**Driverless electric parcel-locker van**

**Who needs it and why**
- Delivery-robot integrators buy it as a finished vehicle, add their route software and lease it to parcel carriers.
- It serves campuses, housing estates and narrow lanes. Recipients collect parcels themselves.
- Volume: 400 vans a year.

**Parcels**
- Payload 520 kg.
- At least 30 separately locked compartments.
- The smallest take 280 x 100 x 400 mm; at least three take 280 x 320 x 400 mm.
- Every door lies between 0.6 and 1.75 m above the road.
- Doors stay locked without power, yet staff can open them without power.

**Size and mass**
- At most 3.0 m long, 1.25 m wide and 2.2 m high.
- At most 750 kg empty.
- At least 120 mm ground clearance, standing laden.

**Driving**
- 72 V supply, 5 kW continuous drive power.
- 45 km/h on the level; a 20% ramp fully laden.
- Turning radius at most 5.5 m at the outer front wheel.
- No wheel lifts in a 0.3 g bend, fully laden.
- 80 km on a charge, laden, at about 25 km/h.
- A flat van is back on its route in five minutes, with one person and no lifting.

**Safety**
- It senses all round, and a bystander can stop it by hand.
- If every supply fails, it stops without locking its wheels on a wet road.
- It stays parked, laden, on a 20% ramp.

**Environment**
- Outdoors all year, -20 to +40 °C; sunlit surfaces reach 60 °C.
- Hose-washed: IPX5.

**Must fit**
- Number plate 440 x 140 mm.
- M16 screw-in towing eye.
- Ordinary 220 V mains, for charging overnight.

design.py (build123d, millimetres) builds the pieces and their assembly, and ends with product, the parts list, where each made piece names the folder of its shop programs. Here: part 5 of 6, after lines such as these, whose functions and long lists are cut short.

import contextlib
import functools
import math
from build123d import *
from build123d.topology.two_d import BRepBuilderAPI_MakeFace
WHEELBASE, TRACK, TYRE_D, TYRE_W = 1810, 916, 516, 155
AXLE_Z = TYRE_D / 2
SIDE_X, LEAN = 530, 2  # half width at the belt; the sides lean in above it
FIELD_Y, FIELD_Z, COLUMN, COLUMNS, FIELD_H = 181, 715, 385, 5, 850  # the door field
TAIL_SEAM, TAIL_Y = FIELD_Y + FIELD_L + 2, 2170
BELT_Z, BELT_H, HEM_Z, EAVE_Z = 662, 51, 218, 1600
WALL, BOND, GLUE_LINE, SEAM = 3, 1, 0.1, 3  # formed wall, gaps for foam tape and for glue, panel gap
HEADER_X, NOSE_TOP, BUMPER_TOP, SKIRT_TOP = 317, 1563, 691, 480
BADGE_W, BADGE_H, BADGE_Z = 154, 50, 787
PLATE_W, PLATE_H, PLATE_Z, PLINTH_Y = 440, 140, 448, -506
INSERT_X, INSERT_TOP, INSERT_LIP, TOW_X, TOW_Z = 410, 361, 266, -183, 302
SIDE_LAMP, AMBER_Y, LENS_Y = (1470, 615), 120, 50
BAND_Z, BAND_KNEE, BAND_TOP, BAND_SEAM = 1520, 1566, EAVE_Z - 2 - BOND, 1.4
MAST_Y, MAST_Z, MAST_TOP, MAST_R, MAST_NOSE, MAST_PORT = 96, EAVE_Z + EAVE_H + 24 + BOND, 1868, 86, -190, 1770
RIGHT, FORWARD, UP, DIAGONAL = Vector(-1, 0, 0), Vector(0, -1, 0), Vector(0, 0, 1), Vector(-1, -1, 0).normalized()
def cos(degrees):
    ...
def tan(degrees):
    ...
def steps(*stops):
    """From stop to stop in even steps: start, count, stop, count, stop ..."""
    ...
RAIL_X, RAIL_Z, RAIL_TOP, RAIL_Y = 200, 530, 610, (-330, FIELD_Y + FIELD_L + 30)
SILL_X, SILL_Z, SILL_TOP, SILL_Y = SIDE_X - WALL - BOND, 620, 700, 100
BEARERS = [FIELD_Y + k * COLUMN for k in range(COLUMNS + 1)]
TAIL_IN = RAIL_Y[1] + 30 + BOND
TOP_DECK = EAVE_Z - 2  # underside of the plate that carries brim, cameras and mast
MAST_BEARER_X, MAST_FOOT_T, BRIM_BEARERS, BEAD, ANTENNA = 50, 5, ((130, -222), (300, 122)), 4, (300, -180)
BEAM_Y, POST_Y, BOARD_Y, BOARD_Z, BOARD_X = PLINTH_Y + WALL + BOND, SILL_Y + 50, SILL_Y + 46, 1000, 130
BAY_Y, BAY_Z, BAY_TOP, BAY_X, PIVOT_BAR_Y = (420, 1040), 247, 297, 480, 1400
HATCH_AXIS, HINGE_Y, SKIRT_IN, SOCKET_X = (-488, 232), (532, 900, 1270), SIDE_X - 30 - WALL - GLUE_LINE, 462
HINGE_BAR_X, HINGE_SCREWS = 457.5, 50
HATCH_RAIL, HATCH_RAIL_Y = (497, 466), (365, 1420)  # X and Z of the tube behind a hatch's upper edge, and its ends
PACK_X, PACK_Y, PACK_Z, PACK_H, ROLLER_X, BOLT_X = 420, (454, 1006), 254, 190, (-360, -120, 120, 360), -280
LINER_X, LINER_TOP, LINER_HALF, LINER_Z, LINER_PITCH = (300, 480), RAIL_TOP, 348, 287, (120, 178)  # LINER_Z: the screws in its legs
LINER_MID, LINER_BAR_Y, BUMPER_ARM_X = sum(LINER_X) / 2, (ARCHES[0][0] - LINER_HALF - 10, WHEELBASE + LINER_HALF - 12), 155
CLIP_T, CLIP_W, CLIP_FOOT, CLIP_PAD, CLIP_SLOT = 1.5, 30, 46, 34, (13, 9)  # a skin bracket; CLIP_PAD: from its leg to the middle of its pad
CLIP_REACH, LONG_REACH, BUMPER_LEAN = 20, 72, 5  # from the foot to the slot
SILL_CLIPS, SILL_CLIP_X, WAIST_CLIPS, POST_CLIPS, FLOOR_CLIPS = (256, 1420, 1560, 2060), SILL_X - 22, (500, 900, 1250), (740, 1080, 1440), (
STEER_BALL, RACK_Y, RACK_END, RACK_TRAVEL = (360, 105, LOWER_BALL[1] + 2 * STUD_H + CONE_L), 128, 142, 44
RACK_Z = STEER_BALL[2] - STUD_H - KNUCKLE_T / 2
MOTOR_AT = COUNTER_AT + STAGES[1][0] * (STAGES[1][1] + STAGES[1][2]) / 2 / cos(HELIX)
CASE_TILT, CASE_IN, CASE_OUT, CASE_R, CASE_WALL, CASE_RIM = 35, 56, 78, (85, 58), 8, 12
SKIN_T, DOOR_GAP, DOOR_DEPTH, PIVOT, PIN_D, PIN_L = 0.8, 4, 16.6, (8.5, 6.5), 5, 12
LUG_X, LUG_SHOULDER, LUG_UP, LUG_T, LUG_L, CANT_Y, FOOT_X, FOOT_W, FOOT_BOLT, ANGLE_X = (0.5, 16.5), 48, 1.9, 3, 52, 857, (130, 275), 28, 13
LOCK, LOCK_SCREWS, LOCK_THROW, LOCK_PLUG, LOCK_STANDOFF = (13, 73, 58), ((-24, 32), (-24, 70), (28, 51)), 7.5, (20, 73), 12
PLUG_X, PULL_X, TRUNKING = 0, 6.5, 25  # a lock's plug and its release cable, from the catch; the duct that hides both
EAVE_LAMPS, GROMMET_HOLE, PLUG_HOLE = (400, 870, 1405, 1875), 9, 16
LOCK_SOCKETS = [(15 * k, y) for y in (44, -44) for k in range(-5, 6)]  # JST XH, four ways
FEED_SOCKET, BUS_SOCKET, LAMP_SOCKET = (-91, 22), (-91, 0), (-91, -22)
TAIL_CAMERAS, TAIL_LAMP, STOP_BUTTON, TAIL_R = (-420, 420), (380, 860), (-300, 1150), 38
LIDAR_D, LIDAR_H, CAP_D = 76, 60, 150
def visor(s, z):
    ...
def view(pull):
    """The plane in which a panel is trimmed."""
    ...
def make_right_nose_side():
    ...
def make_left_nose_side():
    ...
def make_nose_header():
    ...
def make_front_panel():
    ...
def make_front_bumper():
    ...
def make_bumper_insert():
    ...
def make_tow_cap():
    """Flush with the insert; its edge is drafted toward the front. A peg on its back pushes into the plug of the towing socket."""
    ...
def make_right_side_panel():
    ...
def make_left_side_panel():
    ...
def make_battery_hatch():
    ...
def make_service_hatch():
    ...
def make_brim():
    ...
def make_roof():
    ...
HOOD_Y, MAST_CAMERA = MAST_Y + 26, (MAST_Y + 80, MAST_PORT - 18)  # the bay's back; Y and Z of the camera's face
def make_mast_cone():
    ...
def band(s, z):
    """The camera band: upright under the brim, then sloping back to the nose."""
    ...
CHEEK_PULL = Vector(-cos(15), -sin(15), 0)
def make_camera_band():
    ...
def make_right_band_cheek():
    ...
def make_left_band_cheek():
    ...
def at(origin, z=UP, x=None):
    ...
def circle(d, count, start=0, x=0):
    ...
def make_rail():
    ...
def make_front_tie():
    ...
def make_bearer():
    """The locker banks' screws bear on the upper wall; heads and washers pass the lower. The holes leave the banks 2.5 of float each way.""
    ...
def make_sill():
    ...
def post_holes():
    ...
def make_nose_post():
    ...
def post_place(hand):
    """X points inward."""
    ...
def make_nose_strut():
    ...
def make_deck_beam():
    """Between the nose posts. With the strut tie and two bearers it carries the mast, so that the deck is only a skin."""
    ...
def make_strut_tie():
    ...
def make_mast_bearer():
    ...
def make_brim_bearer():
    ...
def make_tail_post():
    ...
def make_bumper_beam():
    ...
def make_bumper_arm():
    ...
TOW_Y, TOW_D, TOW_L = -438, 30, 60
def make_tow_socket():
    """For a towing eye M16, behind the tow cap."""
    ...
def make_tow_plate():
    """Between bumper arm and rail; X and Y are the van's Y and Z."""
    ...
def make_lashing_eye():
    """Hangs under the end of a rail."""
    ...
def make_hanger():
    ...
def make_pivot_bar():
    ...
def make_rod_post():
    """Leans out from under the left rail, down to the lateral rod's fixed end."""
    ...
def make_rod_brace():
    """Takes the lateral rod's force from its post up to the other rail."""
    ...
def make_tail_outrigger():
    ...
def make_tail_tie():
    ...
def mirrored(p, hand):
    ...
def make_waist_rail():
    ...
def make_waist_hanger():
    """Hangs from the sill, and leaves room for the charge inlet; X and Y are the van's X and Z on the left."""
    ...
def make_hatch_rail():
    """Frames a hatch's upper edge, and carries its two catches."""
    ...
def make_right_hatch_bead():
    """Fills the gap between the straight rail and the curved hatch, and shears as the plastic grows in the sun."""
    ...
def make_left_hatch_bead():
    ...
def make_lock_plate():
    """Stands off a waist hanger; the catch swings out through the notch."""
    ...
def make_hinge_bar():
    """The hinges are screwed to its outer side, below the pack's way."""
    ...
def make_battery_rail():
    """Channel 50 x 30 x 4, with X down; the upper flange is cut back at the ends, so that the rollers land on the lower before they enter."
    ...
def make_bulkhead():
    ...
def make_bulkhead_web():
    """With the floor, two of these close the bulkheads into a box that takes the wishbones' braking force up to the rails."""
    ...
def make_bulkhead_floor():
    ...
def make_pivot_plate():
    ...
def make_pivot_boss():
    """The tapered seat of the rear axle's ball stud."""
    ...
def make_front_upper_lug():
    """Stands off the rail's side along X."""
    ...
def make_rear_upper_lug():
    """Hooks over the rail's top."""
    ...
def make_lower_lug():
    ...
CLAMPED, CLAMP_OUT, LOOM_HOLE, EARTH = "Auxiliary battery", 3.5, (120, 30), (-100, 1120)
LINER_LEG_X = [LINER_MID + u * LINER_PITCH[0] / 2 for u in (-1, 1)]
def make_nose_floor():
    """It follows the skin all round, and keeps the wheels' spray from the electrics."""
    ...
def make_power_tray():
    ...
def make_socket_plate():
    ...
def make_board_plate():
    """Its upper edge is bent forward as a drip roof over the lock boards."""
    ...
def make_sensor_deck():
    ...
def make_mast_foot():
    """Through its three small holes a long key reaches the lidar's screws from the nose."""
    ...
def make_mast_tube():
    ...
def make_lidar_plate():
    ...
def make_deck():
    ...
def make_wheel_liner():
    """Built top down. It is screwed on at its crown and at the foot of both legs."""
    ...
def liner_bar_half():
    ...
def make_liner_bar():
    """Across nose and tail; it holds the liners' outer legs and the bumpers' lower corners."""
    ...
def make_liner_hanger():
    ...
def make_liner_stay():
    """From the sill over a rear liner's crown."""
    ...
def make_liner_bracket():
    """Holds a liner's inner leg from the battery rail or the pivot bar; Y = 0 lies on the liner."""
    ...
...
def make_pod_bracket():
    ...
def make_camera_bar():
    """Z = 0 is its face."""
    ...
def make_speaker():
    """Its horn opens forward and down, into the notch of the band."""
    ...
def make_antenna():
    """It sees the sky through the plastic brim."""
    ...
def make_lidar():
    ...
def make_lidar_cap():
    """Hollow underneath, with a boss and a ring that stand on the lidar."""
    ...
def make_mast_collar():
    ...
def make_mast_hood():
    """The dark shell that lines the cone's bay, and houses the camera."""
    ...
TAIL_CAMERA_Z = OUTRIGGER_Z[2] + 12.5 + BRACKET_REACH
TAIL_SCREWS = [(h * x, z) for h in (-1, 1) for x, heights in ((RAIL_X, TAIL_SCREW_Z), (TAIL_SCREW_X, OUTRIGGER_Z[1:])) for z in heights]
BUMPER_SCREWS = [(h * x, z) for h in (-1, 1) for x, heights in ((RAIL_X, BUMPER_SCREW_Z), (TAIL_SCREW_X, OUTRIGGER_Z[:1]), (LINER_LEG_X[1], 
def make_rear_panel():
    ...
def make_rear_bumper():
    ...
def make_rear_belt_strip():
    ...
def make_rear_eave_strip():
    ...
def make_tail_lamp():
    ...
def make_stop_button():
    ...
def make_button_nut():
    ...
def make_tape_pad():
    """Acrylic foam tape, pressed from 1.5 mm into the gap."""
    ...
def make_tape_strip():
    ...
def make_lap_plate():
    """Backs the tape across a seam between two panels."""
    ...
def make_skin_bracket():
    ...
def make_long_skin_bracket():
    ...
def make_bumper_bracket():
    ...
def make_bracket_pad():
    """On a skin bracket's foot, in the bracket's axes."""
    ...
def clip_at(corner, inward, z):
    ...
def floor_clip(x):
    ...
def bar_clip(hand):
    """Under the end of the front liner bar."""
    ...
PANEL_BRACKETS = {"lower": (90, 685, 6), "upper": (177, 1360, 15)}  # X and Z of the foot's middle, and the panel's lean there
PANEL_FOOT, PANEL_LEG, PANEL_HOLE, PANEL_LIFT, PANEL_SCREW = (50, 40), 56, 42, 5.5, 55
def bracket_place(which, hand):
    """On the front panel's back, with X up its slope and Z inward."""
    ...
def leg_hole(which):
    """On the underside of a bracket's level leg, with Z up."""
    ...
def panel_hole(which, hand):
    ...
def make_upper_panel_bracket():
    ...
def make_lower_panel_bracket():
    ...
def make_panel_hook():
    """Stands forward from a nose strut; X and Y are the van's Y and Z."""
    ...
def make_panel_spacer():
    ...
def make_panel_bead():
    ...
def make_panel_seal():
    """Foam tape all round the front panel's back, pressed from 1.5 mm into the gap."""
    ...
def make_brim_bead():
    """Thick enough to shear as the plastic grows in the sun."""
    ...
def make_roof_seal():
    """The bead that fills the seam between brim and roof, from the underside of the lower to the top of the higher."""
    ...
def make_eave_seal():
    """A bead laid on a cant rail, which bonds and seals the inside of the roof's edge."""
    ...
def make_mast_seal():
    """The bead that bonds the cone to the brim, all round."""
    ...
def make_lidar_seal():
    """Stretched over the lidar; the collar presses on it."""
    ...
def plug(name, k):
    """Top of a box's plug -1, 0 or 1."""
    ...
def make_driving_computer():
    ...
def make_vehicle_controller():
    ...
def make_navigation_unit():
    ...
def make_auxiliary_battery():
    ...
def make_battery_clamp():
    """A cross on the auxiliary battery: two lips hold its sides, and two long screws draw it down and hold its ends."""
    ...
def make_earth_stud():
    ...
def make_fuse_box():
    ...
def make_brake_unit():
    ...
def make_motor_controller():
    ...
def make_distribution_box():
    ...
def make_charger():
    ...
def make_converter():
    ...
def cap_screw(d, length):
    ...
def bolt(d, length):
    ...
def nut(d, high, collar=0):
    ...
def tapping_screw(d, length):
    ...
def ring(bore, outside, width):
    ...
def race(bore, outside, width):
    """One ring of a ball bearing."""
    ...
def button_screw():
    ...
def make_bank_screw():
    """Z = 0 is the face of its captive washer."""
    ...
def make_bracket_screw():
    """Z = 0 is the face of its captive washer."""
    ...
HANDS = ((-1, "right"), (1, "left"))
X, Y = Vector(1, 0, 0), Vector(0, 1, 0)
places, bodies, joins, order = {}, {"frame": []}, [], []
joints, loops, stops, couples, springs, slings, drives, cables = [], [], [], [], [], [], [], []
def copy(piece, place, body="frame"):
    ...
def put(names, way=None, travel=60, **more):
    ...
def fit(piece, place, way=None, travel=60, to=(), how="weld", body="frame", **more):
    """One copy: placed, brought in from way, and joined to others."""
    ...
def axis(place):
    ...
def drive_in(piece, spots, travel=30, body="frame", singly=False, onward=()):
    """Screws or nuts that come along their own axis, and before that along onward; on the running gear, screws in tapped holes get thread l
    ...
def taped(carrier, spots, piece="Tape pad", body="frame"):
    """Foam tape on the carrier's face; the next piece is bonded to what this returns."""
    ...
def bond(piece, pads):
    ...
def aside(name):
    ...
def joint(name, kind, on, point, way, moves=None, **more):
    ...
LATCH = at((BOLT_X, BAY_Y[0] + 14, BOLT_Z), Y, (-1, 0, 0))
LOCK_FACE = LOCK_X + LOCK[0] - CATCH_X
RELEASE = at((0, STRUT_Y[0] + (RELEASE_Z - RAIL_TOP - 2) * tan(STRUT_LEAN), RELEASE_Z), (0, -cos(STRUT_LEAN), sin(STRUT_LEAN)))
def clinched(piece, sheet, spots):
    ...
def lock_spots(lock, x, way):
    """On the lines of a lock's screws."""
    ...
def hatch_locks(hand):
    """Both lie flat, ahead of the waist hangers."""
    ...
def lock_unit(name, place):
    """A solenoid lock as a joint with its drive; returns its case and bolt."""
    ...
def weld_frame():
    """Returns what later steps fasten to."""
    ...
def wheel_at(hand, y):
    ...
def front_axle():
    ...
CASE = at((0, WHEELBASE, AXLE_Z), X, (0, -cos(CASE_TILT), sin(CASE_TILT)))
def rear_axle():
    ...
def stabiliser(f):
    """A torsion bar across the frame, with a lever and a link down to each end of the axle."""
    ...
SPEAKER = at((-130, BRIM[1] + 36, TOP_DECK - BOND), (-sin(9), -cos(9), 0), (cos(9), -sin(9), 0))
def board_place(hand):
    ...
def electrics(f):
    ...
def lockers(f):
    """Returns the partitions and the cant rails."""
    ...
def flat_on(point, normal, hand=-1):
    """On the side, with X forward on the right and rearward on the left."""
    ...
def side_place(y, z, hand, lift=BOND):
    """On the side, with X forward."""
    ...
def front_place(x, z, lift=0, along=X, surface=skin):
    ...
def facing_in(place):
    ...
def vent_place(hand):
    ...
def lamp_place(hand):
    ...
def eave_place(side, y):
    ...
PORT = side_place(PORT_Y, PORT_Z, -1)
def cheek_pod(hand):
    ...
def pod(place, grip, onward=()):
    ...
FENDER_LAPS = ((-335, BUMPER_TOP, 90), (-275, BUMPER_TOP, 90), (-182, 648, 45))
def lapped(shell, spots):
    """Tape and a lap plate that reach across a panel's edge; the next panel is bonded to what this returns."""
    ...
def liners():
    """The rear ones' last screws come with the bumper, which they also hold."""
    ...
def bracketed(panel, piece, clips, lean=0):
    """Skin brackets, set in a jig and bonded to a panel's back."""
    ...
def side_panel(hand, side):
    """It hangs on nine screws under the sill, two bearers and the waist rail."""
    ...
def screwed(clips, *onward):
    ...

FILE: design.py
def bodywork(f, walls, rails):
    here = Location()
    liners()
    stabiliser(f)
    sides, fender_laps, header_laps = [], [], []
    for (hand, side), sill, rail in zip(HANDS, f["sills"], rails):
        out, title, panel = X * hand, side.title(), side_panel(hand, side)
        lamp = side_place(*SIDE_LAMP, hand)
        body = fit("Side lamp", lamp, out, 20, taped(panel, [lamp * Pos(x, 0, -BOND) for x in (-28, 28)]), "glue")
        fit("Side lamp lens", lamp * Pos(0, 0, 7), out, 10, body, "glue")
        belt = flat_on((hand * (SILL_X + BOND), FIELD_Y + 1 if hand > 0 else TAIL_SEAM - 1, BELT_Z), out, hand)
        fit("Belt strip", belt, out, 20, taped(sill, [at((hand * SILL_X, y, SILL_TOP - 20), out, Y) for y in steps(300, 4, 1980)], "Tape strip"), "glue")
        for y in EAVE_LAMPS:
            fit("Eave lamp", eave_place(side, y), out, 20, rail, "glue")
        post = Plane(post_place(hand))
        clips = [clip_at(post.from_local_coords((x - CLIP_REACH, 0, z)) - Y * (POST_Y - SILL_Y) / 2, post.x_dir, -Y) for x, z, _ in post_holes()]
        with aside(f"{side} nose"):
            sides.append(fit(f"{title} nose side", view(mirrored(DIAGONAL, hand)).location))
            bracketed(sides[-1], "Skin bracket", clips)
            belt = at((hand * (SIDE_X + BOND), FIELD_Y - 2, BELT_Z + BELT_H / 2), out, -Y)
            cap = fit("Belt cap", belt, out, 20, taped(sides[-1], [belt * Pos(x, 0, -BOND) * Rot(0, 0, 90) for x in (14, 94, 164)]), "glue")
            for piece, y in (("Amber marker", AMBER_Y), ("Front side lens", LENS_Y)):
                fit(piece, belt * Pos(FIELD_Y - 2 - y, 0, 1), out, 20, cap, "glue")
            fit("Vent fan", vent_place(hand), -out, 20, taped(sides[-1], [vent_place(hand) * Pos(x, y, -BOND) for x in (-30, 20) for y in (-46, 46)]), "glue")
            fender_laps += lapped(sides[-1], [facing_in(side_place(y, z, hand, -WALL)) * Rot(0, 0, -turn * hand) for y, z, turn in FENDER_LAPS])
            header_laps += lapped(sides[-1], [facing_in(front_place(hand * (HEADER_X - 1), z, -WALL)) for z in (1490, 1540)])
        put(f"@{side} nose", out, 120)
        screwed(clips, out * -400, Y * -700)
        if hand < 0:
            inlet = [copy("Charge inlet", PORT), copy("Charge flap", PORT, "charge flap")]
            put(inlet, axis(PORT), 60)
            drive_in("Screw M6x12", [PORT * at((x, y, -PORT_DEPTH - 4), -UP) for x, y in PORT_SCREWS], 15, onward=[Y * -130, UP * -160, out * 160])
            fit("Inlet seal", here, to=[panel, inlet[0]], how="glue", in_place="poured")
            joint("charge flap", "hinge", "frame", (PORT * Pos(PORT_HINGE[0] - 8, 0, PORT_HINGE[2])).position, -Plane(PORT).y_dir, range=[0, 100], holds_by=inlet)
    high, low = [floor_clip(h * x) for h in (-1, 1) for x in FLOOR_CLIPS], [bar_clip(h) for h in (-1, 1)]
    with aside("bumper"):
        bumper = fit("Front bumper", here)
        bracketed(bumper, "Bumper bracket", high, BUMPER_LEAN)
        bracketed(bumper, "Skin bracket", low)
        spots = [facing_in(front_place(h * x, INSERT_TOP + 6, -WALL)) for h in (-1, 1) for x in (280, 318)]
        fit("Bumper insert", here, Y, 60, taped(bumper, spots), "glue")
        number = at((0, PLINTH_Y - BOND, PLATE_Z), -Y)
        fit("Number plate", number, -Y, 20, taped(bumper, [number * Pos(0, y, -BOND) for y in (-50, 50)], "Tape strip"), "glue")
    put("@bumper", -Y, 450)
    for h in (-1, 1):
        screwed([floor_clip(h * x) for x in FLOOR_CLIPS], X * h * -120, UP * -540)
    drive_in("Bracket screw", [at((h * (liner_bar_half() - 8), LINER_BAR_Y[0], LINER_Z - 10 - CLIP_T), -UP) for h in (-1, 1)], 15)
    bond(bumper, fender_laps)
    fit("Tow cap", here, -Y, 70, fit("Tow plug", at((TOW_X, TOW_Y, TOW_Z), -Y), -Y, 70, f["tow socket"], "press"), "press")
    fit("Nose header", here, -Y, 40, header_laps, "glue")
    fit("Speaker", SPEAKER, to=taped(f["top"], [SPEAKER * at((x, BOND, -30), -Y, UP) for x in (-40, 40)]), how="glue", path=[UP * -2, axis(SPEAKER) * 120])
    with aside("face"):  # with two security screws out, it lifts off its hooks, to reach the computer, the fuses, the sensors and the lock boards
        glass = fit("Front panel", here)
        fit("Panel seal", here, Y, 30, glass, "glue")
        for which, hand in [(which, hand) for which in PANEL_BRACKETS for hand, _ in HANDS]:
            foot = bracket_place(which, hand)
            holder = fit(f"{which.title()} panel bracket", foot, axis(foot), 30, fit("Panel bead", foot, axis(foot), 10, glass, "glue"), "glue")
            if which == "lower":
                clinched("Clinch nut", holder, [foot * leg_hole(which) * Pos(0, 0, 2)])
        for hand, _ in HANDS:
            lamp = lamp_place(hand)
            fit("Lamp bezel", lamp, -Y, 80, glass, "glue")
            put([copy(part, lamp) for part in ("Headlamp", "Light ring", "Lamp barrel")], Y, 75)
            drive_in("Tapping screw", [lamp * at((x, y, -18), -UP) for x, y in LAMP_SCREWS], 18)
        spots = [front_place(x, BADGE_Z, WALL + BOND, UP, visor) for x in (-50, 0, 50)]
        fit("Badge", facing_in(front_place(0, BADGE_Z, WALL + 2 * BOND + 2, surface=visor)), -Y, 20, taped(glass, spots), "glue")
    put("@face", path=[UP * PANEL_LIFT - Y, Y * -160])
    drive_in("Panel screw", [at((*tuple(panel_hole("lower", hand))[:2], RAIL_TOP), -UP) for hand, _ in HANDS], PANEL_SCREW + 5)
    on_rim = lambda hand, *stations: [at(mirrored(band(s, BAND_TOP), hand) + UP * BOND, -UP, mirrored(band(s + 0.01, BAND_TOP) - band(s, BAND_TOP), hand)) for s in stations]
    inset = lambda spots: [min((spot * Pos(0, y, 0) for y in (-5, 5)), key=lambda p: (p.position - (0, 0, BAND_TOP)).length) for spot in spots]
    fit("Camera band", here, -Y - UP * 0.05, 120, taped(f["top"], inset(on_rim(-1, 1.7, 2.2) + on_rim(1, 1.7, 2.2))), "glue")
    for hand, side in HANDS:
        pads = taped(f["top"], inset(on_rim(hand, -0.07, 0.68, 1.25)))
        fit(f"{side.title()} band cheek", view(mirrored(CHEEK_PULL, hand)).location, mirrored(CHEEK_PULL, hand), 80, pads, "glue")
        pod(cheek_pod(hand), BRACKET_T, [X * hand * -140, UP * 80])
    on_posts = lambda z: taped(f["tail posts"], [at((h * RAIL_X, TAIL_IN - BOND, z), Y) for h in (-1, 1)])
    for x, z in TAIL_SCREWS + BUMPER_SCREWS:
        if z != LINER_Z:
            fit("Panel washer", at((x, TAIL_IN - BOND, z), Y), Y, 10, f["outriggers"].get(z, f["tail posts"])[x > 0], "glue")
    with aside("tail"):
        tail = fit("Rear panel", here)
        for hand, _ in HANDS:
            fit("Tail lamp", at((hand * TAIL_LAMP[0], TAIL_Y + 0.5, TAIL_LAMP[1]), Y), Y, 55, tail, "glue")
        pod(at((0, TAIL_Y, TAIL_CAMERA_Z), Y, -X), WALL)  # it sees the road from the bumper back
        fit("Stop button", at((STOP_BUTTON[0], TAIL_Y, STOP_BUTTON[1]), Y), Y, 55)
        fit("Button nut", at((STOP_BUTTON[0], TAIL_IN, STOP_BUTTON[1]), -Y), -Y, 50)
    put("@tail", Y, 90)
    drive_in("Security screw", [at((x, TAIL_Y, z), Y) for x, z in TAIL_SCREWS], 25)
    with aside("rear bumper"):
        valance = fit("Rear bumper", here)
        for hand, _ in HANDS:
            fit("Bumper spacer", at((hand * LINER_LEG_X[1], WHEELBASE + LINER_HALF, LINER_Z), Y), -Y, 10, valance, "glue")
    put("@rear bumper", Y, 90)
    drive_in("Security screw", [at((x, TAIL_Y, z), Y) for x, z in BUMPER_SCREWS], 25)
    for piece, z in (("Rear belt strip", BELT_Z), ("Rear eave strip", NOSE_TOP + 2)):
        fit(piece, at((0, TAIL_IN + STRIP_T, z), -Y), Y, 90, on_posts(z + 16), "glue")
    heads = [(walls[c + (COLUMNS + 1) * (hand > 0)], Pos(hand * 245, BEARERS[-c - 1 if hand > 0 else c] + hand * 9.5, ROOF_UNDER)) for hand, _ in HANDS for c in range(1, COLUMNS + 1) if (hand, c) != (1, COLUMNS)]
    beads = [fit("Eave seal", BANK[side] * Pos(0 if hand > 0 else CANT_FROM - FIELD_Y, CANT_Y + 25, -0.8), UP, 20, rail, "glue") for (hand, side), rail in zip(HANDS, rails)]
    roof = fit("Roof", here, UP, 70, beads + taped([wall for wall, _ in heads], [spot for _, spot in heads], "Tape strip"), "glue")
    brim = fit("Brim", here, UP, 340, taped(f["brim bearers"], [Pos(h * x, y, EAVE_Z + 45) for h in (-1, 1) for x, y in BRIM_BEARERS], "Brim bead"), "glue")
    fit("Roof seal", here, to=[roof, brim], how="glue", in_place="poured")
    cone = fit("Mast cone", here, UP, 290, fit("Mast seal", here, to=brim, how="glue", in_place="poured"), "glue")
    with aside("mast camera"):
        hood = fit("Mast hood", here)
        fit("Camera", at((0, MAST_CAMERA[0] - GLUE_LINE, MAST_CAMERA[1]), Y), -Y, 70, hood, "glue")
    put("@mast camera", Y, 110)
    joins.append([hood, cone, "glue"])
    fit("Mast collar", Pos(0, MAST_Y, MAST_TOP + 0.1), UP, 70, cone, "glue")
    fit("Lidar cap", Pos(0, MAST_Y, MAST_TOP - 2 + LIDAR_H), UP, 20)
    drive_in("Countersunk screw", [Pos(0, MAST_Y, MAST_TOP - 2 + LIDAR_H + 8.9)], 20)


def battery(f):
    pack, case, face = "battery", Pos(0, PACK_MID, PACK_Z), PACK_T - PACK_X - EAR_T
    with aside(pack):
        box = fit("Battery case", case, body=pack)
        walls = [fit(piece, at((h * (PACK_X - PACK_T), PACK_MID, PACK_Z), X * h, Y * h), X * h, 20, box, body=pack) for piece, h in (("Plug wall", 1), ("Handle wall", -1))]
        top = case * Pos(0, 0, PACK_H)
        with aside("rim"):
            rim = fit("Battery rim", top, body=pack)
            joins.extend([post, rim, "press"] for post in drive_in("Lid standoff", [top * Pos(x, y) for x, y in LID_SCREWS], 12, pack))
        put("@rim", UP, 20)
        joins.extend([rim, wall, "weld"] for wall in [box, *walls])
        for y, way in zip(PACK_Y, (-Y, Y)):
            drive_in("Track roller", [at((x, y, ROLLER_Z), way) for x in ROLLER_X], 20, pack)
            drive_in("Sealing nut", [at(Vector(x, y, ROLLER_Z) - way * PACK_T, -way) for x in ROLLER_X], 40, pack, onward=[UP * PACK_H])
        for h in (-1, 1):
            pin = at((PACK_X, PACK_MID + h * GUIDE_Y, GUIDE_Z), X)
            drive_in("Guide pin", [pin], 20, pack)
            drive_in("Sealing nut", [pin * at((0, 0, -PACK_T), -UP)], 25, pack, onward=[Y * h * -40, UP * PACK_H])
        for piece, place, pitch, screw, t in (("Battery plug", at((PACK_X, PACK_MID, PLUG_Z), X, Y), PLUG_SCREWS, "Sealing screw", PACK_T), ("Battery handle", at((face, PACK_MID, PLUG_Z), -X, Y), HANDLE_SCREWS, "Handle screw", EAR_T)):
            fit(piece, place, axis(place), 20, body=pack)
            drive_in(screw, [place * at((x, 0, -t), -UP) for x in (-pitch, pitch)], 40, pack, onward=[UP * PACK_H])
        vent = at((face, PACK_MID - VENT_AT[0], PACK_Z + VENT_AT[1]), -X)
        drive_in("Battery vent", [vent], 20, pack)
        drive_in("Vent nut", [vent * at((0, 0, -EAR_T), -UP)], 40, pack, onward=[UP * PACK_H])
        for x in BOLT_HOLES:
            fit("Sealing cap", at((x, PACK_Y[0] + PACK_T, BOLT_Z), Y), Y, 20, box, "glue", pack)
        for x in MODULES:
            fit("Battery module", case * Pos(x, 0, PACK_T), UP, 200, box, "glue", pack)
        fit("Battery manager", case * Pos(MANAGER_X, 0, PACK_T), UP, 200, box, "glue", pack)
        fit("Lid seal", top * Pos(0, 0, PACK_T), UP, 20, rim, "glue", pack)
        fit("Battery lid", top * Pos(0, 0, PACK_T + LID_GAP), UP, 20, body=pack)
        drive_in("Sealing screw", [top * Pos(x, y, PACK_T + LID_GAP + 2) for x, y in LID_SCREWS], 15, pack)
    put("@" + pack, -X, 1000, aside={f["bolt"][1]: Y * -BOLT_THROW})
    opened, undone, screws = {"right hatch lock 1": LOCK_THROW, "right hatch lock 2": LOCK_THROW, "right hatch": 90}, 360 * (PACK_LUG_T + 1.5) / PITCH[10], {}
    for name, h in (("front pack screw", -1), ("rear pack screw", 1)):
        seat = at((face, PACK_MID + h * EAR_Y, EAR_Z), -X)
        screws[name] = fit("Pack screw", seat, -X, 30, body=name)
        joint(name, "screw", "frame", seat.position, -X, pitch=PITCH[10], range=[0, undone], comes_out=True, after=opened)
    for hand, side in HANDS:
        hatch(hand, side, "Battery hatch" if hand < 0 else "Service hatch")
    joint("battery bolt", "slide", "frame", LATCH.position, -Y, range=[0, BOLT_THROW], holds_by=f["bolt"])
    # At PACK_OUT the bolt is drawn again, and the pack rolls on onto the swap trolley, which isn't part of the van
    joint(pack, "slide", "frame", case.position, -X, range=[0, 700], comes_out=True, after={**opened, **dict.fromkeys(screws, undone), "battery bolt": BOLT_THROW}, holds_by=[screws["front pack screw"], f["pack lugs"][0]])
    stops.append({"joint": pack, "at": 0, "between": [walls[1], f["pack lugs"][0]]})


def hatch(hand, side, piece):
    """A skirt that folds down on torque hinges: the battery comes out on the right, and the motor controller is reached on the left."""
    name, out, locks = f"{side} hatch", X * hand, hatch_locks(hand)
    hinges = [Pos(-hand * HATCH_AXIS[0], y, HATCH_AXIS[1]) * Rot(0, 0, 180 * (hand > 0)) for y in HINGE_Y]
    pairs = [[copy("Hatch hinge base", p), copy("Hatch hinge leaf", p, name)] for p in hinges]
    for pair in pairs:
        put(pair, out, 60)
    drive_in("Tapping screw", [p * at((HINGE_SEAT[0] - 2, y, HINGE_SEAT[1]), -X) for p in hinges for y in (-HINGE_SCREWS, HINGE_SCREWS)], 40)
    units = {f"{name} lock {k + 1}": lock_unit(f"{name} lock {k + 1}", lock) for k, lock in enumerate(locks)}
    for unit in units.values():
        put(unit, path=[UP * -30, out * 130])
    put([copy("Lock screw", spot) for lock in locks for spot in lock_spots(lock, LOCK_FACE - LOCK[0], -X)], path=[UP * -30, out * 130])
    with aside(name):
        skirt = fit(piece, Location(), body=name)
        bead = fit(f"{side.title()} hatch bead", Location(), to=skirt, how="glue", body=name, in_place="poured")
        with aside(f"{name} rail"):
            rail = fit("Hatch rail", at((hand * HATCH_RAIL[0], HATCH_RAIL_Y[0], HATCH_RAIL[1]), Y), body=name)
            catches = [fit("Catch", lock * Pos(0, 0, SKIN_T), -out, 20, rail, body=name) for lock in locks]
        put(f"@{name} rail", -out, 40)
        bond(rail, [bead])
    put("@" + name, out, 70, aside={bolt: Plane(lock).y_dir * LOCK_THROW for (_, bolt), lock in zip(units.values(), locks)})
    bond(skirt, [leaf for _, leaf in pairs])
    joint(name, "hinge", "frame", hinges[0].position, Y * hand, range=[0, 90], after=dict.fromkeys(units, LOCK_THROW), holds_by=[catches[0], units[f"{name} lock 1"][1]])


def wheels():
    """Returns each wheel's joint and tyre."""
    tyres = []
    for end, y in (("front", 0), ("rear", WHEELBASE)):
        for hand, side in HANDS:
            wheel, hub = f"{end} {side} wheel", wheel_at(hand, y)
            mounted = [copy("Steel wheel", hub, wheel), copy("Tyre", hub, wheel)]
            put(mounted, X * hand, 170)
            tyres.append([wheel, mounted[1]])
            drive_in("Wheel bolt", [hub * Pos(x, v, WHEEL_SEAT) for x, v in WHEEL_BOLTS], 28, wheel)
    return tyres


# ================================================================ cables and hoses
POWER, SIGNAL, PULL = "#e8731a rubber", "black rubber", "#8d9096 plastic"
LOOM_Z, taken = 565, {}
BUNDLE = [(0, 0), *circle(22, 6), *circle(38, 6, 30), *circle(44, 6)]  # the places in a loom grommet


def lead(d, finish, *route, body="frame"):
    """Straight runs with bends of five diameters; a corner is a point, or a body and a point."""
    owners, points = zip(*[(p[0], Vector(p[1])) if isinstance(p, list) else (body, Vector(p)) for p in route])
    runs = [b - a for a, b in zip(points, points[1:])]
    ways, room = [r.normalized() for r in runs], [r.length * (0.95 if k in (0, len(runs) - 1) else 0.48) for k, r in enumerate(runs)]
    through = [[owners[0], points[0], ways[0]]]
    for k, (u, v) in enumerate(zip(ways, ways[1:])):
        cut = min(max(5 * d * tan(u.get_angle(v) / 2), 2 * d), room[k], room[k + 1])
        through += [[owners[k + 1], points[k + 1] - u * cut, u], [owners[k + 1], points[k + 1] + v * cut, v]]
    cables.append({"d": d, "finish": finish, "through": through + [[owners[-1], points[-1], ways[-1]]]})


def turn_of(key):
    """How many cables have taken this way before."""
    taken[key] = taken.get(key, -1) + 1
    return taken[key]


def onto(name, k, z):
    """Down from height z into the next free way of a box's plug."""
    n = turn_of((name, k))
    p = plug(name, k) + Vector(*[(-5.5, -5), (5.5, 5), (5.5, -5), (-5.5, 5), (0, 0), (0, -6), (0, 6), (-7, 0), (7, 0)][n % 9])
    return [Vector(p.X, p.Y, z), p]


def riser(hand, z):
    """Down from height z through the nose floor, to the loom between the rails."""
    u, v = BUNDLE[turn_of(("riser", hand))]
    x, y = hand * (LOOM_HOLE[0] + u), LOOM_HOLE[1] + v
    return [Vector(x, y, z), Vector(x, y, LOOM_Z + v)]


def loom(hand, z, y):
    """From the nose, down the riser and back along the loom to y."""
    top, foot = riser(hand, z)
    return [top, foot, Vector(foot.X, y, foot.Z)]


def behind_it(place, depth, more, x=0, y=0):
    """From the back of a lamp or camera, straight on."""
    return [(place * Pos(x, y, -z)).position for z in (depth, depth + more)]


def into_board(hand, socket, height):
    return [(board_place(hand) * Pos(*socket, z)).position for z in (height, 1.6)]


def power_cables():
    for k, (a, b) in enumerate(zip(MODULES, MODULES[1:])):
        ends = [Vector(x - 40, PACK_MID + 180 * (-1) ** k, PACK_Z + 147) for x in (a, b)]
        lead(8, POWER, ends[0], ends[0] + UP * 36, ends[1] + UP * 36, ends[1], body="battery")
    for x in (MODULES[0], MODULES[-1]):
        pole, post = Vector(x - 40, PACK_MID - 180, PACK_Z + 147), Vector(MANAGER_X + x / 20, PACK_MID - 60, PACK_Z + 63)
        lead(8, POWER, pole, pole + UP * 36, Vector(post.X, post.Y, pole.Z + 36), post, body="battery")
    for d, finish, y, z in ((8, POWER, PACK_MID - 6, PLUG_Z - 4), (8, POWER, PACK_MID + 6, PLUG_Z - 4), (4, SIGNAL, PACK_MID, PLUG_Z + 8)):
        x = MANAGER_X - 15 * (finish == SIGNAL)
        lead(d, finish, (x, y, PACK_Z + 63), (x, y, z), (PACK_X, y, z), body="battery")
    for k, x in enumerate(MODULES):  # cell taps and thermistors
        y, z = PACK_MID + 30 + 12 * k, PACK_Z + 170
        lead(5, SIGNAL, (x + 62, y, PACK_Z + 143), (x + 62, y, z), (MANAGER_X, y, z), (MANAGER_X, y, PACK_Z + 63), body="battery")
    for d, finish, dy, z in ((10, POWER, -18, 496), (10, POWER, 0, 484), (5, SIGNAL, 18, 472)):
        x, end = SOCKET_X - 6, onto("Distribution box", 1, z)
        lead(d, finish, (x, PACK_MID + dy, PLUG_Z + 22), (x, PACK_MID + dy, z), (x, end[0].Y, z), *end)
    for d, a, b, z in ((10, ("Distribution box", 0), ("Motor controller", -1), 455), (10, ("Distribution box", 0), ("Motor controller", -1), 468),
                       (8, ("Distribution box", -1), ("Converter", -1), 445), (8, ("Distribution box", -1), ("Charger", 1), 465)):
        lead(d, POWER, *onto(*a, z)[::-1], *onto(*b, z))
    sensor = (LATCH * Pos(0, 11, -6)).position
    lead(3, SIGNAL, sensor, (sensor.X, sensor.Y, 520), (sensor.X, sensor.Y + 80, 520), (-60, 800, 520), *onto("Distribution box", 1, 520))
    lead(10, POWER, *behind_it(PORT, PORT_DEPTH, 140), *onto("Charger", -1, 480))
    lead(4, SIGNAL, *onto("Charger", 1, 476)[::-1], *onto("Distribution box", -1, 476))
    lead(4, "#8fb32b rubber", *onto("Charger", 0, 440)[::-1], (*EARTH, 440), (*EARTH, BAY_TOP + 20))
    for d, finish, along, k in ((10, POWER, 158, 0), (10, POWER, 170, 0), (10, POWER, 182, 1), (5, SIGNAL, 148, 0)):
        start, out = [(CASE * Pos(MOTOR_AT + r, 0, CASE_OUT + along)).position for r in (104, 190)]
        lead(d, finish, ["rear axle", start], ["rear axle", out], (start.X + 10, PIVOT_BAR_Y + 30, 440), *onto("Motor controller", k, 490))
    start, out = [(CASE * Pos(MOTOR_AT + r, 0, CASE_OUT + 250)).position for r in (68, 170)]
    lead(4, SIGNAL, ["rear axle", start], ["rear axle", out], (270, PIVOT_BAR_Y + 110, 440), (140, PIVOT_BAR_Y + 70, 490), *loom(1, 830, PIVOT_BAR_Y - 20)[::-1], *onto("Brake unit", 0, 830))
    lead(8, "red rubber", *onto("Brake unit", 0, 850)[::-1], *loom(1, 850, 1150), (0, 1210, 522), *onto("Auxiliary battery", 1, 522))
    lead(10, "red rubber", *onto("Fuse box", -1, 860)[::-1], *loom(1, 860, 1270), *onto("Converter", 1, 500))
    lead(10, "red rubber", *onto("Auxiliary battery", 1, 516)[::-1], *onto("Converter", 0, 516))
    rack = lambda hand, z, x: [*riser(hand, z), Vector(x, RACK_Y + 22, LOOM_Z - 10), Vector(x, RACK_Y + 22, RACK_Z + 116)]
    lead(8, "red rubber", *onto("Fuse box", -1, 845)[::-1], *rack(1, 845, 10))
    lead(4, SIGNAL, *onto("Vehicle controller", 1, 700)[::-1], *rack(-1, 700, -10))
    for d, finish, a, b, z in ((8, "red rubber", ("Fuse box", 1), ("Brake unit", 1), 835), (6, "red rubber", ("Fuse box", 0), ("Driving computer", 1), 825),
                               (8, "red rubber", ("Fuse box", 0), ("Vehicle controller", 1), 880), (4, SIGNAL, ("Brake unit", 1), ("Vehicle controller", 1), 815),
                               (4, SIGNAL, ("Driving computer", -1), ("Vehicle controller", 1), 745), (5, SIGNAL, ("Driving computer", -1), ("Navigation unit", 1), 752)):
        lead(d, finish, *onto(*a, z)[::-1], *onto(*b, z))
    for box, k, y in (("Motor controller", 1, 1150), ("Distribution box", 1, 1130)):
        way = loom(-1, 710, y - 100)
        lead(5, SIGNAL, *onto("Vehicle controller", 1, 710)[::-1], *way, (way[-1].X + 60, y, 510), *onto(box, k, 510))

def brake_lines():
    """A hose to each caliper, with its wheel-speed lead beside it, and a parking cable to each rear one."""
    for (hand, side), y in [(h, y) for h in HANDS for y in (0, WHEELBASE)]:
        for d, k, dz in ((6, -1, 0), (3, 0, 7), (5, 1, -8))[:3 if y else 2]:
            carrier, port = "rear axle" if y else f"{side} knuckle", Vector(hand * (TRACK / 2 + WEB_Z - 16), y - 98, AXLE_Z + dz)
            start, up = onto("Brake unit", k, 800 + dz)[::-1], UP * dz
            if y:
                way = loom(hand, 800 + dz, 1380) + [Vector(hand * 150, 1470, 490) + up, Vector(hand * 280, 1460, 490) + up, [carrier, Vector(hand * 282, 1500, 240) + up]]
            else:
                way = loom(hand, 800 + dz, -130) + [Vector(hand * 140, -130, 490) + up, Vector(hand * 240, -130, 490) + up, [carrier, Vector(hand * 300, -112, 420) + up]]
            lead(d, SIGNAL, *start, *way, [carrier, port - X * hand * (56 + dz)], [carrier, port])


def from_lock(lock, x, depth):
    """From a lock's plug or release lever, straight back."""
    return [(lock * Pos(x, LOCK_PLUG[0], z)).position for z in (LOCK_PLUG[1] if x == PLUG_X else SHELF_Z + LOCK[2], depth)]


def to_knob(hand):
    """Forward into the back of that side's next release knob."""
    x, y = KNOBS[::-hand][turn_of(("knob", hand))]
    return behind_it(RELEASE, 10.5, 60, x, y)[::-1]


def locker_leads():
    for hand, side in HANDS:
        bank = BANK[side]
        to_spine = lambda p: p + axis(bank) * (abs(p.X) - 4) / cos(LEAN)
        ducted = lambda x, y, h, u, shift: [*from_lock(bank * Pos(x + CATCH_X, y + h / 2), u, 110), (bank * Pos(*lead_hole(x + shift, y, h), 170)).position]
        sources = [(ducted(*cell, PLUG_X, -1.6), socket) for cell, socket in zip(cells(side), LOCK_SOCKETS)]
        sources += [([(eave_place(side, y) * Pos(0, 0, -z)).position + UP * rise for z, rise in ((0, 0), (70, 0), (200, 26))], LAMP_SOCKET) for y in EAVE_LAMPS]
        for k, (start, socket) in enumerate(sources):
            spine = to_spine(start[-1])
            bend = Vector(hand * (4 + 3 * (k % 6)), BOARD_Y + 16, spine.Z)
            window = [] if abs(spine.Z - BOARD_Z) < 55 else [Vector(bend.X, bend.Y, BOARD_Z + (30 if spine.Z > BOARD_Z else -20) + 3 * (k // 6))]
            end = into_board(hand, socket, 34 + 3 * (k % 6))
            lead(2.5, SIGNAL, *start, spine, *([bend, *window] if window else []), Vector(bend.X, end[0].Y, (window or [bend])[0].Z), *end)
        for d, finish, socket in ((5, "red rubber", FEED_SOCKET), (4, SIGNAL, BUS_SOCKET)):
            way = into_board(hand, socket, 70 + 8 * d)[::-1]
            lead(d, finish, *way, (way[1].X, way[1].Y, 760), *onto("Vehicle controller", 0, 760))
        for k, cell in enumerate(cells(side)):
            start, end = ducted(*cell, PULL_X, 1.6), to_knob(hand)
            spine, x = to_spine(start[-1]), hand * (4 + 3 * (k % 4))
            over = [Vector(x, BOARD_Y + 60, spine.Z), Vector(x, BOARD_Y + 24, end[0].Z)] if spine.Z < BOARD_Z + 110 else [Vector(x, BOARD_Y - 30, spine.Z)]
            lead(3, PULL, *start, spine, *over, *end)


def hatch_leads():
    """Both boards are alike, so the left one keeps four sockets spare."""
    for socket, (hand, lock) in zip(LOCK_SOCKETS[len(cells("left")):], [(hand, lock) for hand, _ in HANDS for lock in hatch_locks(hand)]):
        y = lock.position.Y
        down = lambda z, x, back: [*loom(hand, z, y - 100), (hand * 150, y - 30, 505 + x), (hand * 300, back[1].Y, 505 + x), *back[::-1]]
        way = into_board(1, socket, 60 + 4 * hand)[::-1]
        lead(2.5, SIGNAL, *way, (way[1].X, way[1].Y, 915), *down(915, PLUG_X, from_lock(lock, PLUG_X, 130)))
        knob = to_knob(hand)[::-1]
        lead(3, PULL, *knob, (hand * 100, -10, 1120), (hand * 100, 0, 940), *down(900, PULL_X, from_lock(lock, PULL_X, 130)))


def sensor_leads():
    backs = [behind_it(camera, 34, 70 if camera.position.Y < 0 else 8 if camera.position.Y > MAST_Y + 100 else 42) for camera in places["Camera"]]
    for k, start in enumerate(backs + [behind_it(camera, POD_STUD, 70) for camera in places["Surround camera"]]):
        x, y, z = start[1]
        if z > TOP_DECK:
            start.append(Vector(0, y, NOSE_TOP - 20))
        elif y > POST_Y:
            start = [start[0], *([start[1], Vector(x / 50, y, z)] if x else []), Vector(x / 50, SILL_Y, z)]
        lead(3, SIGNAL, *start, *onto("Driving computer", k // 4 - 1, NOSE_TOP - 60))
    for hand, _ in HANDS:
        x, y = hand * ANTENNA[0], ANTENNA[1]
        lead(5, SIGNAL, (x, y, EAVE_Z - 14), (x, y, 1540), *onto("Navigation unit", -1, 1200))
    lead(5, SIGNAL, (0, MAST_Y - 6, MAST_TOP - 2), (0, MAST_Y - 6, NOSE_TOP - 40), *onto("Driving computer", 0, 1400))
    lead(3, SIGNAL, *behind_it(SPEAKER, 60, 70, y=-14), (-100, -120, 1500), (-100, -20, 900), *onto("Vehicle controller", 0, 780))
    for hand, _ in HANDS:
        home = lambda z: onto("Vehicle controller", -1, z)
        lead(4, SIGNAL, *behind_it(lamp_place(hand), 62, 50), (hand * 240, -140, 895), *home(895))
        lead(3, SIGNAL, *behind_it(facing_in(vent_place(hand)), 34, 50, 50, 40), *home(872))
        for y in (AMBER_Y, LENS_Y):
            ends = [Vector(hand * x, y, BELT_Z + BELT_H / 2) for x in (SIDE_X + BOND + 1, 420)]
            lead(3, SIGNAL, *ends, (ends[1].X, y, 905), *home(905))
        lamp = Vector(side_place(*SIDE_LAMP, hand).position.X, SIDE_LAMP[0], SIDE_LAMP[1] - 8)
        lead(3, SIGNAL, *home(820)[::-1], *loom(hand, 820, 1240), (hand * 150, 1360, 515), (hand * 300, 1380, 515), (hand * 460, lamp.Y, lamp.Z), lamp)
        x, z = hand * TAIL_LAMP[0], TAIL_LAMP[1]
        lead(3, SIGNAL, (x, TAIL_Y - 39.5, z), (x, TAIL_Y - 54, z), (hand * 12, TAIL_Y - 54, z), (hand * 12, 60, z), *home(z))
    x, z = STOP_BUTTON
    button = [(x, TAIL_Y - 45, z), (x, TAIL_Y - 58, z)]
    lead(3, SIGNAL, *button, (0, TAIL_Y - 58, z), (0, 900, z), (0, 400, 840), (0, 60, 840), *onto("Vehicle controller", 0, 840))
    lead(3, SIGNAL, *button, (6, TAIL_Y - 58, z), (6, 900, z), (6, 400, 865), (6, 60, 865), *onto("Brake unit", -1, 865))
    end = onto("Distribution box", -1, LOOM_Z + 20)
    lead(3, SIGNAL, *button, (-60, TAIL_Y - 58, z - 100), (-60, TAIL_Y - 20, 900), (-60, TAIL_Y - 20, end[0].Z), *end)


def wiring():
    power_cables()
    brake_lines()
    locker_leads()
    hatch_leads()
    sensor_leads()


WHITE, WHITE_PAINT, GREY, BLACK, FRAME = "#eeeef5 plastic", "#eeeef5 paint", "#65686d paint", "black paint", "#1c1d20 paint"
PITCH = {4: 0.7, 5: 0.8, 6: 1, 8: 1.25, 10: 1.5, 12: 1.75, 16: 2, 22: 1.5, 42: 1.5}


def made(name, material, finish):
    return {"folder": name.lower().replace(" ", "_"), "material": material, "finish": finish}


def bought(name, grams=None, **more):
    return {"bought": name, **({"grams": grams} if grams else {}), **more}


def tapped(d, mouths, depth, pitch=None):
    return [{"male": False, "d": d, "pitch": pitch or PITCH[d], "from": Vector(p), "to": Vector(p) + depth} for p in mouths]


def stud(d, z0, z1, pitch=None):
    return [{"male": True, "d": d, "pitch": pitch or PITCH[d], "from": (0, 0, z0), "to": (0, 0, z1)}]


def copies(name, piece):
    return [piece.moved(place) for place in places[name]]


if __name__ == "__main__":
    frame = weld_frame()
    front_axle()
    rear_axle()
    electrics(frame)
    bodywork(frame, *lockers(frame))
    battery(frame)
    tyres = wheels()
    wiring()

    assembly = Compound(children=[
        *copies("Right nose side", make_right_nose_side()),  # Right nose side
        *copies("Left nose side", make_left_nose_side()),  # Left nose side
        *copies("Nose header", make_nose_header()),  # Nose header
        *copies("Front bumper", make_front_bumper()),  # Front bumper
        *copies("Right side panel", make_right_side_panel()),  # Right side panel
        *copies("Left side panel", make_left_side_panel()),  # Left side panel
        *copies("Battery hatch", make_battery_hatch()),  # Battery hatch
        *copies("Service hatch", make_service_hatch()),  # Service hatch
        *copies("Brim", make_brim()),  # Brim
        *copies("Roof", make_roof()),  # Roof
        *copies("Rear panel", make_rear_panel()),  # Rear panel
        *copies("Rear bumper", make_rear_bumper()),  # Rear bumper
        *copies("Front panel", make_front_panel()),  # Front panel
        *copies("Bumper insert", make_bumper_insert()),  # Bumper insert
        *copies("Tow cap", make_tow_cap()),  # Tow cap
        *copies("Camera band", make_camera_band()),  # Camera band
        *copies("Right band cheek", make_right_band_cheek()),  # Right band cheek
        *copies("Left band cheek", make_left_band_cheek()),  # Left band cheek
        *copies("Mast cone", make_mast_cone()),  # Mast cone
        *copies("Mast hood", make_mast_hood()),  # Mast hood
        *copies("Lamp bezel", make_lamp_bezel()),  # Lamp bezel
        *copies("Mast collar", make_mast_collar()),  # Mast collar
        *copies("Lidar cap", make_lidar_cap()),  # Lidar cap
        *copies("Camera bar", make_camera_bar()),  # Camera bar
        *copies("Belt strip", make_belt_strip()),  # Belt strip
        *copies("Belt cap", make_belt_cap()),  # Belt cap
        *copies("Rear belt strip", make_rear_belt_strip()),  # Rear belt strip
        *copies("Rear eave strip", make_rear_eave_strip()),  # Rear eave strip
        *copies("Number plate", make_number_plate()),  # Number plate
        *copies("Badge", make_badge()),  # Badge
        *copies("Wheel liner", make_wheel_liner()),  # Wheel liner
        *copies("Rail", make_rail()),  # Rail
        *copies("Front tie", make_front_tie()),  # Front tie
        *copies("Bearer", make_bearer()),  # Bearer
        *copies("Sill", make_sill()),  # Sill
        *copies("Nose strut", make_nose_strut()),  # Nose strut
        *copies("Brim bearer", make_brim_bearer()),  # Brim bearer
        *copies("Mast bearer", make_mast_bearer()),  # Mast bearer
        *copies("Strut tie", make_strut_tie()),  # Strut tie
        *copies("Deck beam", make_deck_beam()),  # Deck beam
        *copies("Tail post", make_tail_post()),  # Tail post
        *copies("Bumper beam", make_bumper_beam()),  # Bumper beam
        *copies("Bumper arm", make_bumper_arm()),  # Bumper arm
        *copies("Hanger", make_hanger()),  # Hanger
        *copies("Pivot bar", make_pivot_bar()),  # Pivot bar
        *copies("Rod post", make_rod_post()),  # Rod post
        *copies("Rod brace", make_rod_brace()),  # Rod brace
        *copies("Tail outrigger", make_tail_outrigger()),  # Tail outrigger
        *copies("Tail tie", make_tail_tie()),  # Tail tie
        *copies("Waist rail", make_waist_rail()),  # Waist rail
        *copies("Hatch rail", make_hatch_rail()),  # Hatch rail
        *copies("Liner bar", make_liner_bar()),  # Liner bar
        *copies("Liner hanger", make_liner_hanger()),  # Liner hanger
        *copies("Liner stay", make_liner_stay()),  # Liner stay
        *copies("Waist hanger", make_waist_hanger()),  # Waist hanger
        *copies("Lock plate", make_lock_plate()),  # Lock plate
        *copies("Liner bracket", make_liner_bracket()),  # Liner bracket
        *copies("Stabiliser tube", make_stabiliser_tube()),  # Stabiliser tube
        *copies("Battery clamp", make_battery_clamp()),  # Battery clamp
        *copies("Hinge bar", make_hinge_bar()),  # Hinge bar
        *copies("Battery rail", make_battery_rail()),  # Battery rail
        *copies("Bulkhead", make_bulkhead()),  # Bulkhead
        *copies("Bulkhead web", make_bulkhead_web()),  # Bulkhead web
        *copies("Bulkhead floor", make_bulkhead_floor()),  # Bulkhead floor
        *copies("Tow plate", make_tow_plate()),  # Tow plate
        *copies("Tow socket", make_tow_socket()),  # Tow socket
        *copies("Lashing eye", make_lashing_eye()),  # Lashing eye
        *copies("Inlet bracket", make_inlet_bracket()),  # Inlet bracket
        *copies("Pivot plate", make_pivot_plate()),  # Pivot plate
        *copies("Pivot boss", make_pivot_boss()),  # Pivot boss
        *copies("Front upper lug", make_front_upper_lug()),  # Front upper lug
        *copies("Rear upper lug", make_rear_upper_lug()),  # Rear upper lug
        *copies("Lower lug", make_lower_lug()),  # Lower lug
        *copies("Nose floor", make_nose_floor()),  # Nose floor
        *copies("Power tray", make_power_tray()),  # Power tray
        *copies("Socket plate", make_socket_plate()),  # Socket plate
        *copies("Bolt lug", make_bolt_lug()),  # Bolt lug
        *copies("Pack lug", make_pack_lug()),  # Pack lug
        *copies("Guide lug", make_guide_lug()),  # Guide lug
        *copies("Board plate", make_board_plate()),  # Board plate
        *copies("Release plate", make_release_plate()),  # Release plate
        *copies("Sensor deck", make_sensor_deck()),  # Sensor deck
        *copies("Mast tube", make_mast_tube()),  # Mast tube
        *copies("Mast foot", make_mast_foot()),  # Mast foot
        *copies("Camera bracket", make_camera_bracket()),  # Camera bracket
        *copies("Pod bracket", make_pod_bracket()),  # Pod bracket
        *copies("Panel hook", make_panel_hook()),  # Panel hook
        *copies("Panel spacer", make_panel_spacer()),  # Panel spacer
        *copies("Lidar plate", make_lidar_plate()),  # Lidar plate
        *copies("Nose post", make_nose_post()),  # Nose post
        *copies("Cant rail", make_cant_rail()),  # Cant rail
        *copies("Deck", make_deck()),  # Deck
        *copies("Battery case", make_battery_case()),  # Battery case
        *copies("Plug wall", make_plug_wall()),  # Plug wall
        *copies("Handle wall", make_handle_wall()),  # Handle wall
        *copies("Battery rim", make_battery_rim()),  # Battery rim
        *copies("Battery lid", make_battery_lid()),  # Battery lid
        *copies("Lap plate", make_lap_plate()),  # Lap plate
        *copies("Upper panel bracket", make_upper_panel_bracket()),  # Upper panel bracket
        *copies("Lower panel bracket", make_lower_panel_bracket()),  # Lower panel bracket
        *copies("Skin bracket", make_skin_bracket()),  # Skin bracket
        *copies("Long skin bracket", make_long_skin_bracket()),  # Long skin bracket
        *copies("Bumper bracket", make_bumper_bracket()),  # Bumper bracket
        *copies("Lower arm", make_lower_arm()),  # Lower arm
        *copies("Right knuckle", make_right_knuckle()),  # Right knuckle
        *copies("Left knuckle", make_left_knuckle()),  # Left knuckle
        *copies("Axle tube", make_axle_tube()),  # Axle tube
        *copies("Left axle pad", make_left_axle_pad()),  # Left axle pad
        *copies("Right axle pad", make_right_axle_pad()),  # Right axle pad
        *copies("Trailing arm", make_trailing_arm()),  # Trailing arm
        *copies("Link lug", make_link_lug()),  # Link lug
        *copies("Stabiliser lever", make_stabiliser_lever()),  # Stabiliser lever
        *copies("Pivot sleeve", make_pivot_sleeve()),  # Pivot sleeve
        *copies("Hinge lug", make_hinge_lug()),  # Hinge lug
        *copies("Pivot tube", make_pivot_tube()),  # Pivot tube
        *copies("Upper arm", make_upper_arm()),  # Upper arm
        *copies("Axle flange", make_axle_flange()),  # Axle flange
        *copies("Bearing housing", make_bearing_housing()),  # Bearing housing
        *copies("Crush sleeve", make_crush_sleeve()),  # Crush sleeve
        *copies("Nose plate", make_nose_plate()),  # Nose plate
        *copies("Caliper plate", make_caliper_plate()),  # Caliper plate
        *copies("Lateral rod", make_lateral_rod()),  # Lateral rod
        *copies("Half shaft", make_half_shaft()),  # Half shaft
        *copies("Torsion bar", make_torsion_bar()),  # Torsion bar
        *copies("Front spring", make_front_spring()),  # Front spring
        *copies("Rear spring", make_rear_spring()),  # Rear spring
        *copies("Left gear case", make_left_gear_case()),  # Left gear case
        *copies("Right gear case", make_right_gear_case()),  # Right gear case
        *copies("Final wheel", make_final_wheel()),  # Final wheel
        *copies("Countershaft", make_countershaft()),  # Countershaft
        *copies("First wheel", make_first_wheel()),  # First wheel
        *copies("Motor pinion", make_motor_pinion()),  # Motor pinion
        *copies("Small door", make_small_door()),  # Small door
        *copies("Medium door", make_medium_door()),  # Medium door
        *copies("Tall door", make_tall_door()),  # Tall door
        *copies("Catch", make_catch()),  # Catch
        *copies("Door eye", make_door_eye()),  # Door eye
        *copies("Door doubler", make_door_doubler()),  # Door doubler
        *copies("Stay lug", make_stay_lug()),  # Stay lug
        *copies("Shelf", make_shelf()),  # Shelf
        *copies("Partition", make_partition()),  # Partition
        *copies("Right back wall", make_right_back_wall()),  # Right back wall
        *copies("Left back wall", make_left_back_wall()),  # Left back wall
        *copies("Shear angle", make_shear_angle()),  # Shear angle
        *copies("Right door frame", make_right_door_frame()),  # Right door frame
        *copies("Left door frame", make_left_door_frame()),  # Left door frame
        *copies("Lid seal", make_lid_seal()),  # Lid seal
        *copies("Lock board", make_lock_board()),  # Lock board
        *copies("Steel wheel", make_steel_wheel()),  # Steel wheel
        *copies("Tyre", make_tyre()),  # Tyre
        *copies("Brake disc", make_brake_disc()),  # Brake disc
        *copies("Brake caliper", make_brake_caliper()),  # Brake caliper
        *copies("Hub cap", make_hub_cap()),  # Hub cap
        *copies("Hub bearing", make_hub_bearing()),  # Hub bearing
        *copies("Hub", make_hub()),  # Hub
        *copies("Pivot bush", make_pivot_bush()),  # Pivot bush
        *copies("Pivot bush core", make_pivot_bush_core()),  # Pivot bush core
        *copies("Stabiliser bush", make_stabiliser_bush()),  # Stabiliser bush
        *copies("Drop link", make_drop_link()),  # Drop link
        *copies("Drop link stud", make_drop_link_stud()),  # Drop link stud
        *copies("Oil plug", make_oil_plug()),  # Oil plug
        *copies("Breather", make_breather()),  # Breather
        *copies("Key", make_key()),  # Key
        *copies("Ball joint housing", make_ball_joint_housing()),  # Ball joint housing
        *copies("Ball joint stud", make_ball_joint_stud()),  # Ball joint stud
        *copies("Tie rod", make_tie_rod()),  # Tie rod
        *copies("Tie rod stud", make_tie_rod_stud()),  # Tie rod stud
        *copies("Steering rack housing", make_rack_housing()),  # Steering rack housing
        *copies("Steering rack bar", make_rack_bar()),  # Steering rack bar
        *copies("Spring seat", make_spring_seat()),  # Spring seat
        *copies("Front damper body", make_damper_body()),  # Front damper body
        *copies("Front damper rod", make_front_damper_rod()),  # Front damper rod
        *copies("Front damper ball", make_eye_ball()),  # Front damper ball
        *copies("Rear damper body", make_damper_body()),  # Rear damper body
        *copies("Rear damper rod", make_rear_damper_rod()),  # Rear damper rod
        *copies("Rear damper ball", make_eye_ball()),  # Rear damper ball
        *copies("Rod end", make_rod_end()),  # Rod end
        *copies("Rod end ball", make_eye_ball()),  # Rod end ball
        *copies("Shaft seal", make_shaft_seal()),  # Shaft seal
        *copies("Differential shim", ring(63, 79.8, 0.5)),  # Differential shim
        *copies("Countershaft shim", ring(37, 46.8, 0.3)),  # Countershaft shim
        *copies("Differential carrier", make_differential_carrier()),  # Differential carrier
        *copies("Left side gear", make_left_side_gear()),  # Left side gear
        *copies("Right side gear", make_right_side_gear()),  # Right side gear
        *copies("Motor stator", make_motor_stator()),  # Motor stator
        *copies("Motor rotor", make_motor_rotor()),  # Motor rotor
        *copies("Inner ring NJ 204", race(20, 28.6, 14)),  # Inner ring NJ 204
        *copies("Outer ring NJ 204", race(28.7, 47, 14)),  # Outer ring NJ 204
        *copies("Inner ring 6010", race(50, 59, 16)),  # Inner ring 6010
        *copies("Outer ring 6010", race(59.1, 80, 16)),  # Outer ring 6010
        *copies("Driving computer", make_driving_computer()),  # Driving computer
        *copies("Vehicle controller", make_vehicle_controller()),  # Vehicle controller
        *copies("Navigation unit", make_navigation_unit()),  # Navigation unit
        *copies("Fuse box", make_fuse_box()),  # Fuse box
        *copies("Brake unit", make_brake_unit()),  # Brake unit
        *copies("Motor controller", make_motor_controller()),  # Motor controller
        *copies("Distribution box", make_distribution_box()),  # Distribution box
        *copies("Charger", make_charger()),  # Charger
        *copies("Converter", make_converter()),  # Converter
        *copies("Auxiliary battery", make_auxiliary_battery()),  # Auxiliary battery
        *copies("Clamp screw", cap_screw(6, 180)),  # Clamp screw
        *copies("Earth stud", make_earth_stud()),  # Earth stud
        *copies("Sealing cap", make_sealing_cap()),  # Sealing cap
        *copies("Battery module", make_battery_module()),  # Battery module
        *copies("Battery manager", make_battery_manager()),  # Battery manager
        *copies("Battery plug", make_battery_plug()),  # Battery plug
        *copies("Battery socket", make_battery_socket()),  # Battery socket
        *copies("Battery handle", make_battery_handle()),  # Battery handle
        *copies("Battery buffer", make_battery_buffer()),  # Battery buffer
        *copies("Battery vent", make_battery_vent()),  # Battery vent
        *copies("Vent nut", ring(22, 30, 6)),  # Vent nut
        *copies("Track roller", make_track_roller()),  # Track roller
        *copies("Guide pin", make_guide_pin()),  # Guide pin
        *copies("Battery bolt body", make_bolt_body()),  # Battery bolt body
        *copies("Battery bolt", make_bolt_pin()),  # Battery bolt
        *copies("Hatch hinge base", make_hinge_base()),  # Hatch hinge base
        *copies("Hatch hinge leaf", make_hinge_leaf()),  # Hatch hinge leaf
        *copies("Lock case", make_lock_case()),  # Lock case
        *copies("Lock bolt", make_lock_bolt()),  # Lock bolt
        *copies("Small gasket", make_small_gasket()),  # Small gasket
        *copies("Medium gasket", make_medium_gasket()),  # Medium gasket
        *copies("Tall gasket", make_tall_gasket()),  # Tall gasket
        *copies("Door stay", make_door_stay()),  # Door stay
        *copies("Trunking", make_trunking()),  # Trunking
        *copies("Release knob", make_release_knob()),  # Release knob
        *copies("Hinge pin", make_hinge_pin()),  # Hinge pin
        *copies("Camera", make_camera()),  # Camera
        *copies("Surround camera", make_surround_camera()),  # Surround camera
        *copies("Lidar", make_lidar()),  # Lidar
        *copies("Speaker", make_speaker()),  # Speaker
        *copies("Antenna", make_antenna()),  # Antenna
        *copies("Headlamp", make_headlamp()),  # Headlamp
        *copies("Light ring", make_light_ring()),  # Light ring
        *copies("Lamp barrel", make_lamp_barrel()),  # Lamp barrel
        *copies("Amber marker", make_amber_marker()),  # Amber marker
        *copies("Front side lens", make_front_side_lens()),  # Front side lens
        *copies("Side lamp", make_side_lamp_body()),  # Side lamp
        *copies("Side lamp lens", make_side_lamp_lens()),  # Side lamp lens
        *copies("Eave lamp", make_eave_lamp()),  # Eave lamp
        *copies("Tail lamp", make_tail_lamp()),  # Tail lamp
        *copies("Stop button", make_stop_button()),  # Stop button
        *copies("Button nut", make_button_nut()),  # Button nut
        *copies("Tape pad", make_tape_pad()),  # Tape pad
        *copies("Tape strip", make_tape_strip()),  # Tape strip
        *copies("Panel bead", make_panel_bead()),  # Panel bead
        *copies("Bracket pad", make_bracket_pad()),  # Bracket pad
        *copies("Brim bead", make_brim_bead()),  # Brim bead
        *copies("Right hatch bead", make_right_hatch_bead()),  # Right hatch bead
        *copies("Left hatch bead", make_left_hatch_bead()),  # Left hatch bead
        *copies("Roof seal", make_roof_seal()),  # Roof seal
        *copies("Mast seal", make_mast_seal()),  # Mast seal
        *copies("Panel seal", make_panel_seal()),  # Panel seal
        *copies("Eave seal", make_eave_seal()),  # Eave seal
        *copies("Lidar seal", make_lidar_seal()),  # Lidar seal
        *copies("Loom grommet", make_loom_grommet()),  # Loom grommet
        *copies("Mast grommet", make_mast_grommet()),  # Mast grommet
        *copies("Vent fan", make_vent_fan()),  # Vent fan
        *copies("Charge inlet", make_charge_inlet()),  # Charge inlet
        *copies("Charge flap", make_charge_flap()),  # Charge flap
        *copies("Inlet seal", make_inlet_seal()),  # Inlet seal
        *copies("Screw M4x12", cap_screw(4, 12)),  # Screw M4x12
        *copies("Screw M6x12", cap_screw(6, 12)),  # Screw M6x12
        *copies("Screw M8x16", cap_screw(8, 16)),  # Screw M8x16
        *copies("Screw M8x25", cap_screw(8, 25)),  # Screw M8x25
        *copies("Screw M10x25", cap_screw(10, 25)),  # Screw M10x25
        *copies("Screw M10x35", cap_screw(10, 35)),  # Screw M10x35
        *copies("Screw M3x6", cap_screw(3, 6)),  # Screw M3x6
        *copies("Screw M3x8", cap_screw(3, 8)),  # Screw M3x8
        *copies("Bolt M8x25", bolt(8, 25)),  # Bolt M8x25
        *copies("Bolt M10x70", bolt(10, 70)),  # Bolt M10x70
        *copies("Eye bolt", bolt(12, 55)),  # Eye bolt
        *copies("Wheel bolt", make_wheel_bolt()),  # Wheel bolt
        *copies("Pivot bolt", bolt(12, 200)),  # Pivot bolt
        *copies("Lock nut M12", nut(12, 10.8, 3.6)),  # Lock nut M12
        *copies("Lock nut M16", nut(16, 14.8, 4.8)),  # Lock nut M16
        *copies("Thin nut M12", nut(12, 6)),  # Thin nut M12
        *copies("Thin nut M16", nut(16, 8)),  # Thin nut M16
        *copies("Sealing nut", nut(10, 8.4)),  # Sealing nut

        *copies("Sealing screw", cap_screw(6, 12)),  # Sealing screw
        *copies("Handle screw", cap_screw(6, 16)),  # Handle screw
        *copies("Pack screw", make_pack_screw()),  # Pack screw
        *copies("Bank screw", make_bank_screw()),  # Bank screw
        *copies("Hub washer", ring(17, 40, 6)),  # Hub washer
        *copies("Grommet", make_grommet()),  # Grommet
        *copies("Slit grommet", make_slit_grommet()),  # Slit grommet
        *copies("Tow plug", make_tow_plug()),  # Tow plug
        *copies("Sill bush", make_sill_bush()),  # Sill bush
        *copies("Lock screw", button_screw()),  # Lock screw
        *copies("Tapping screw", tapping_screw(4.8, 13)),  # Tapping screw
        *copies("Bracket screw", make_bracket_screw()),  # Bracket screw
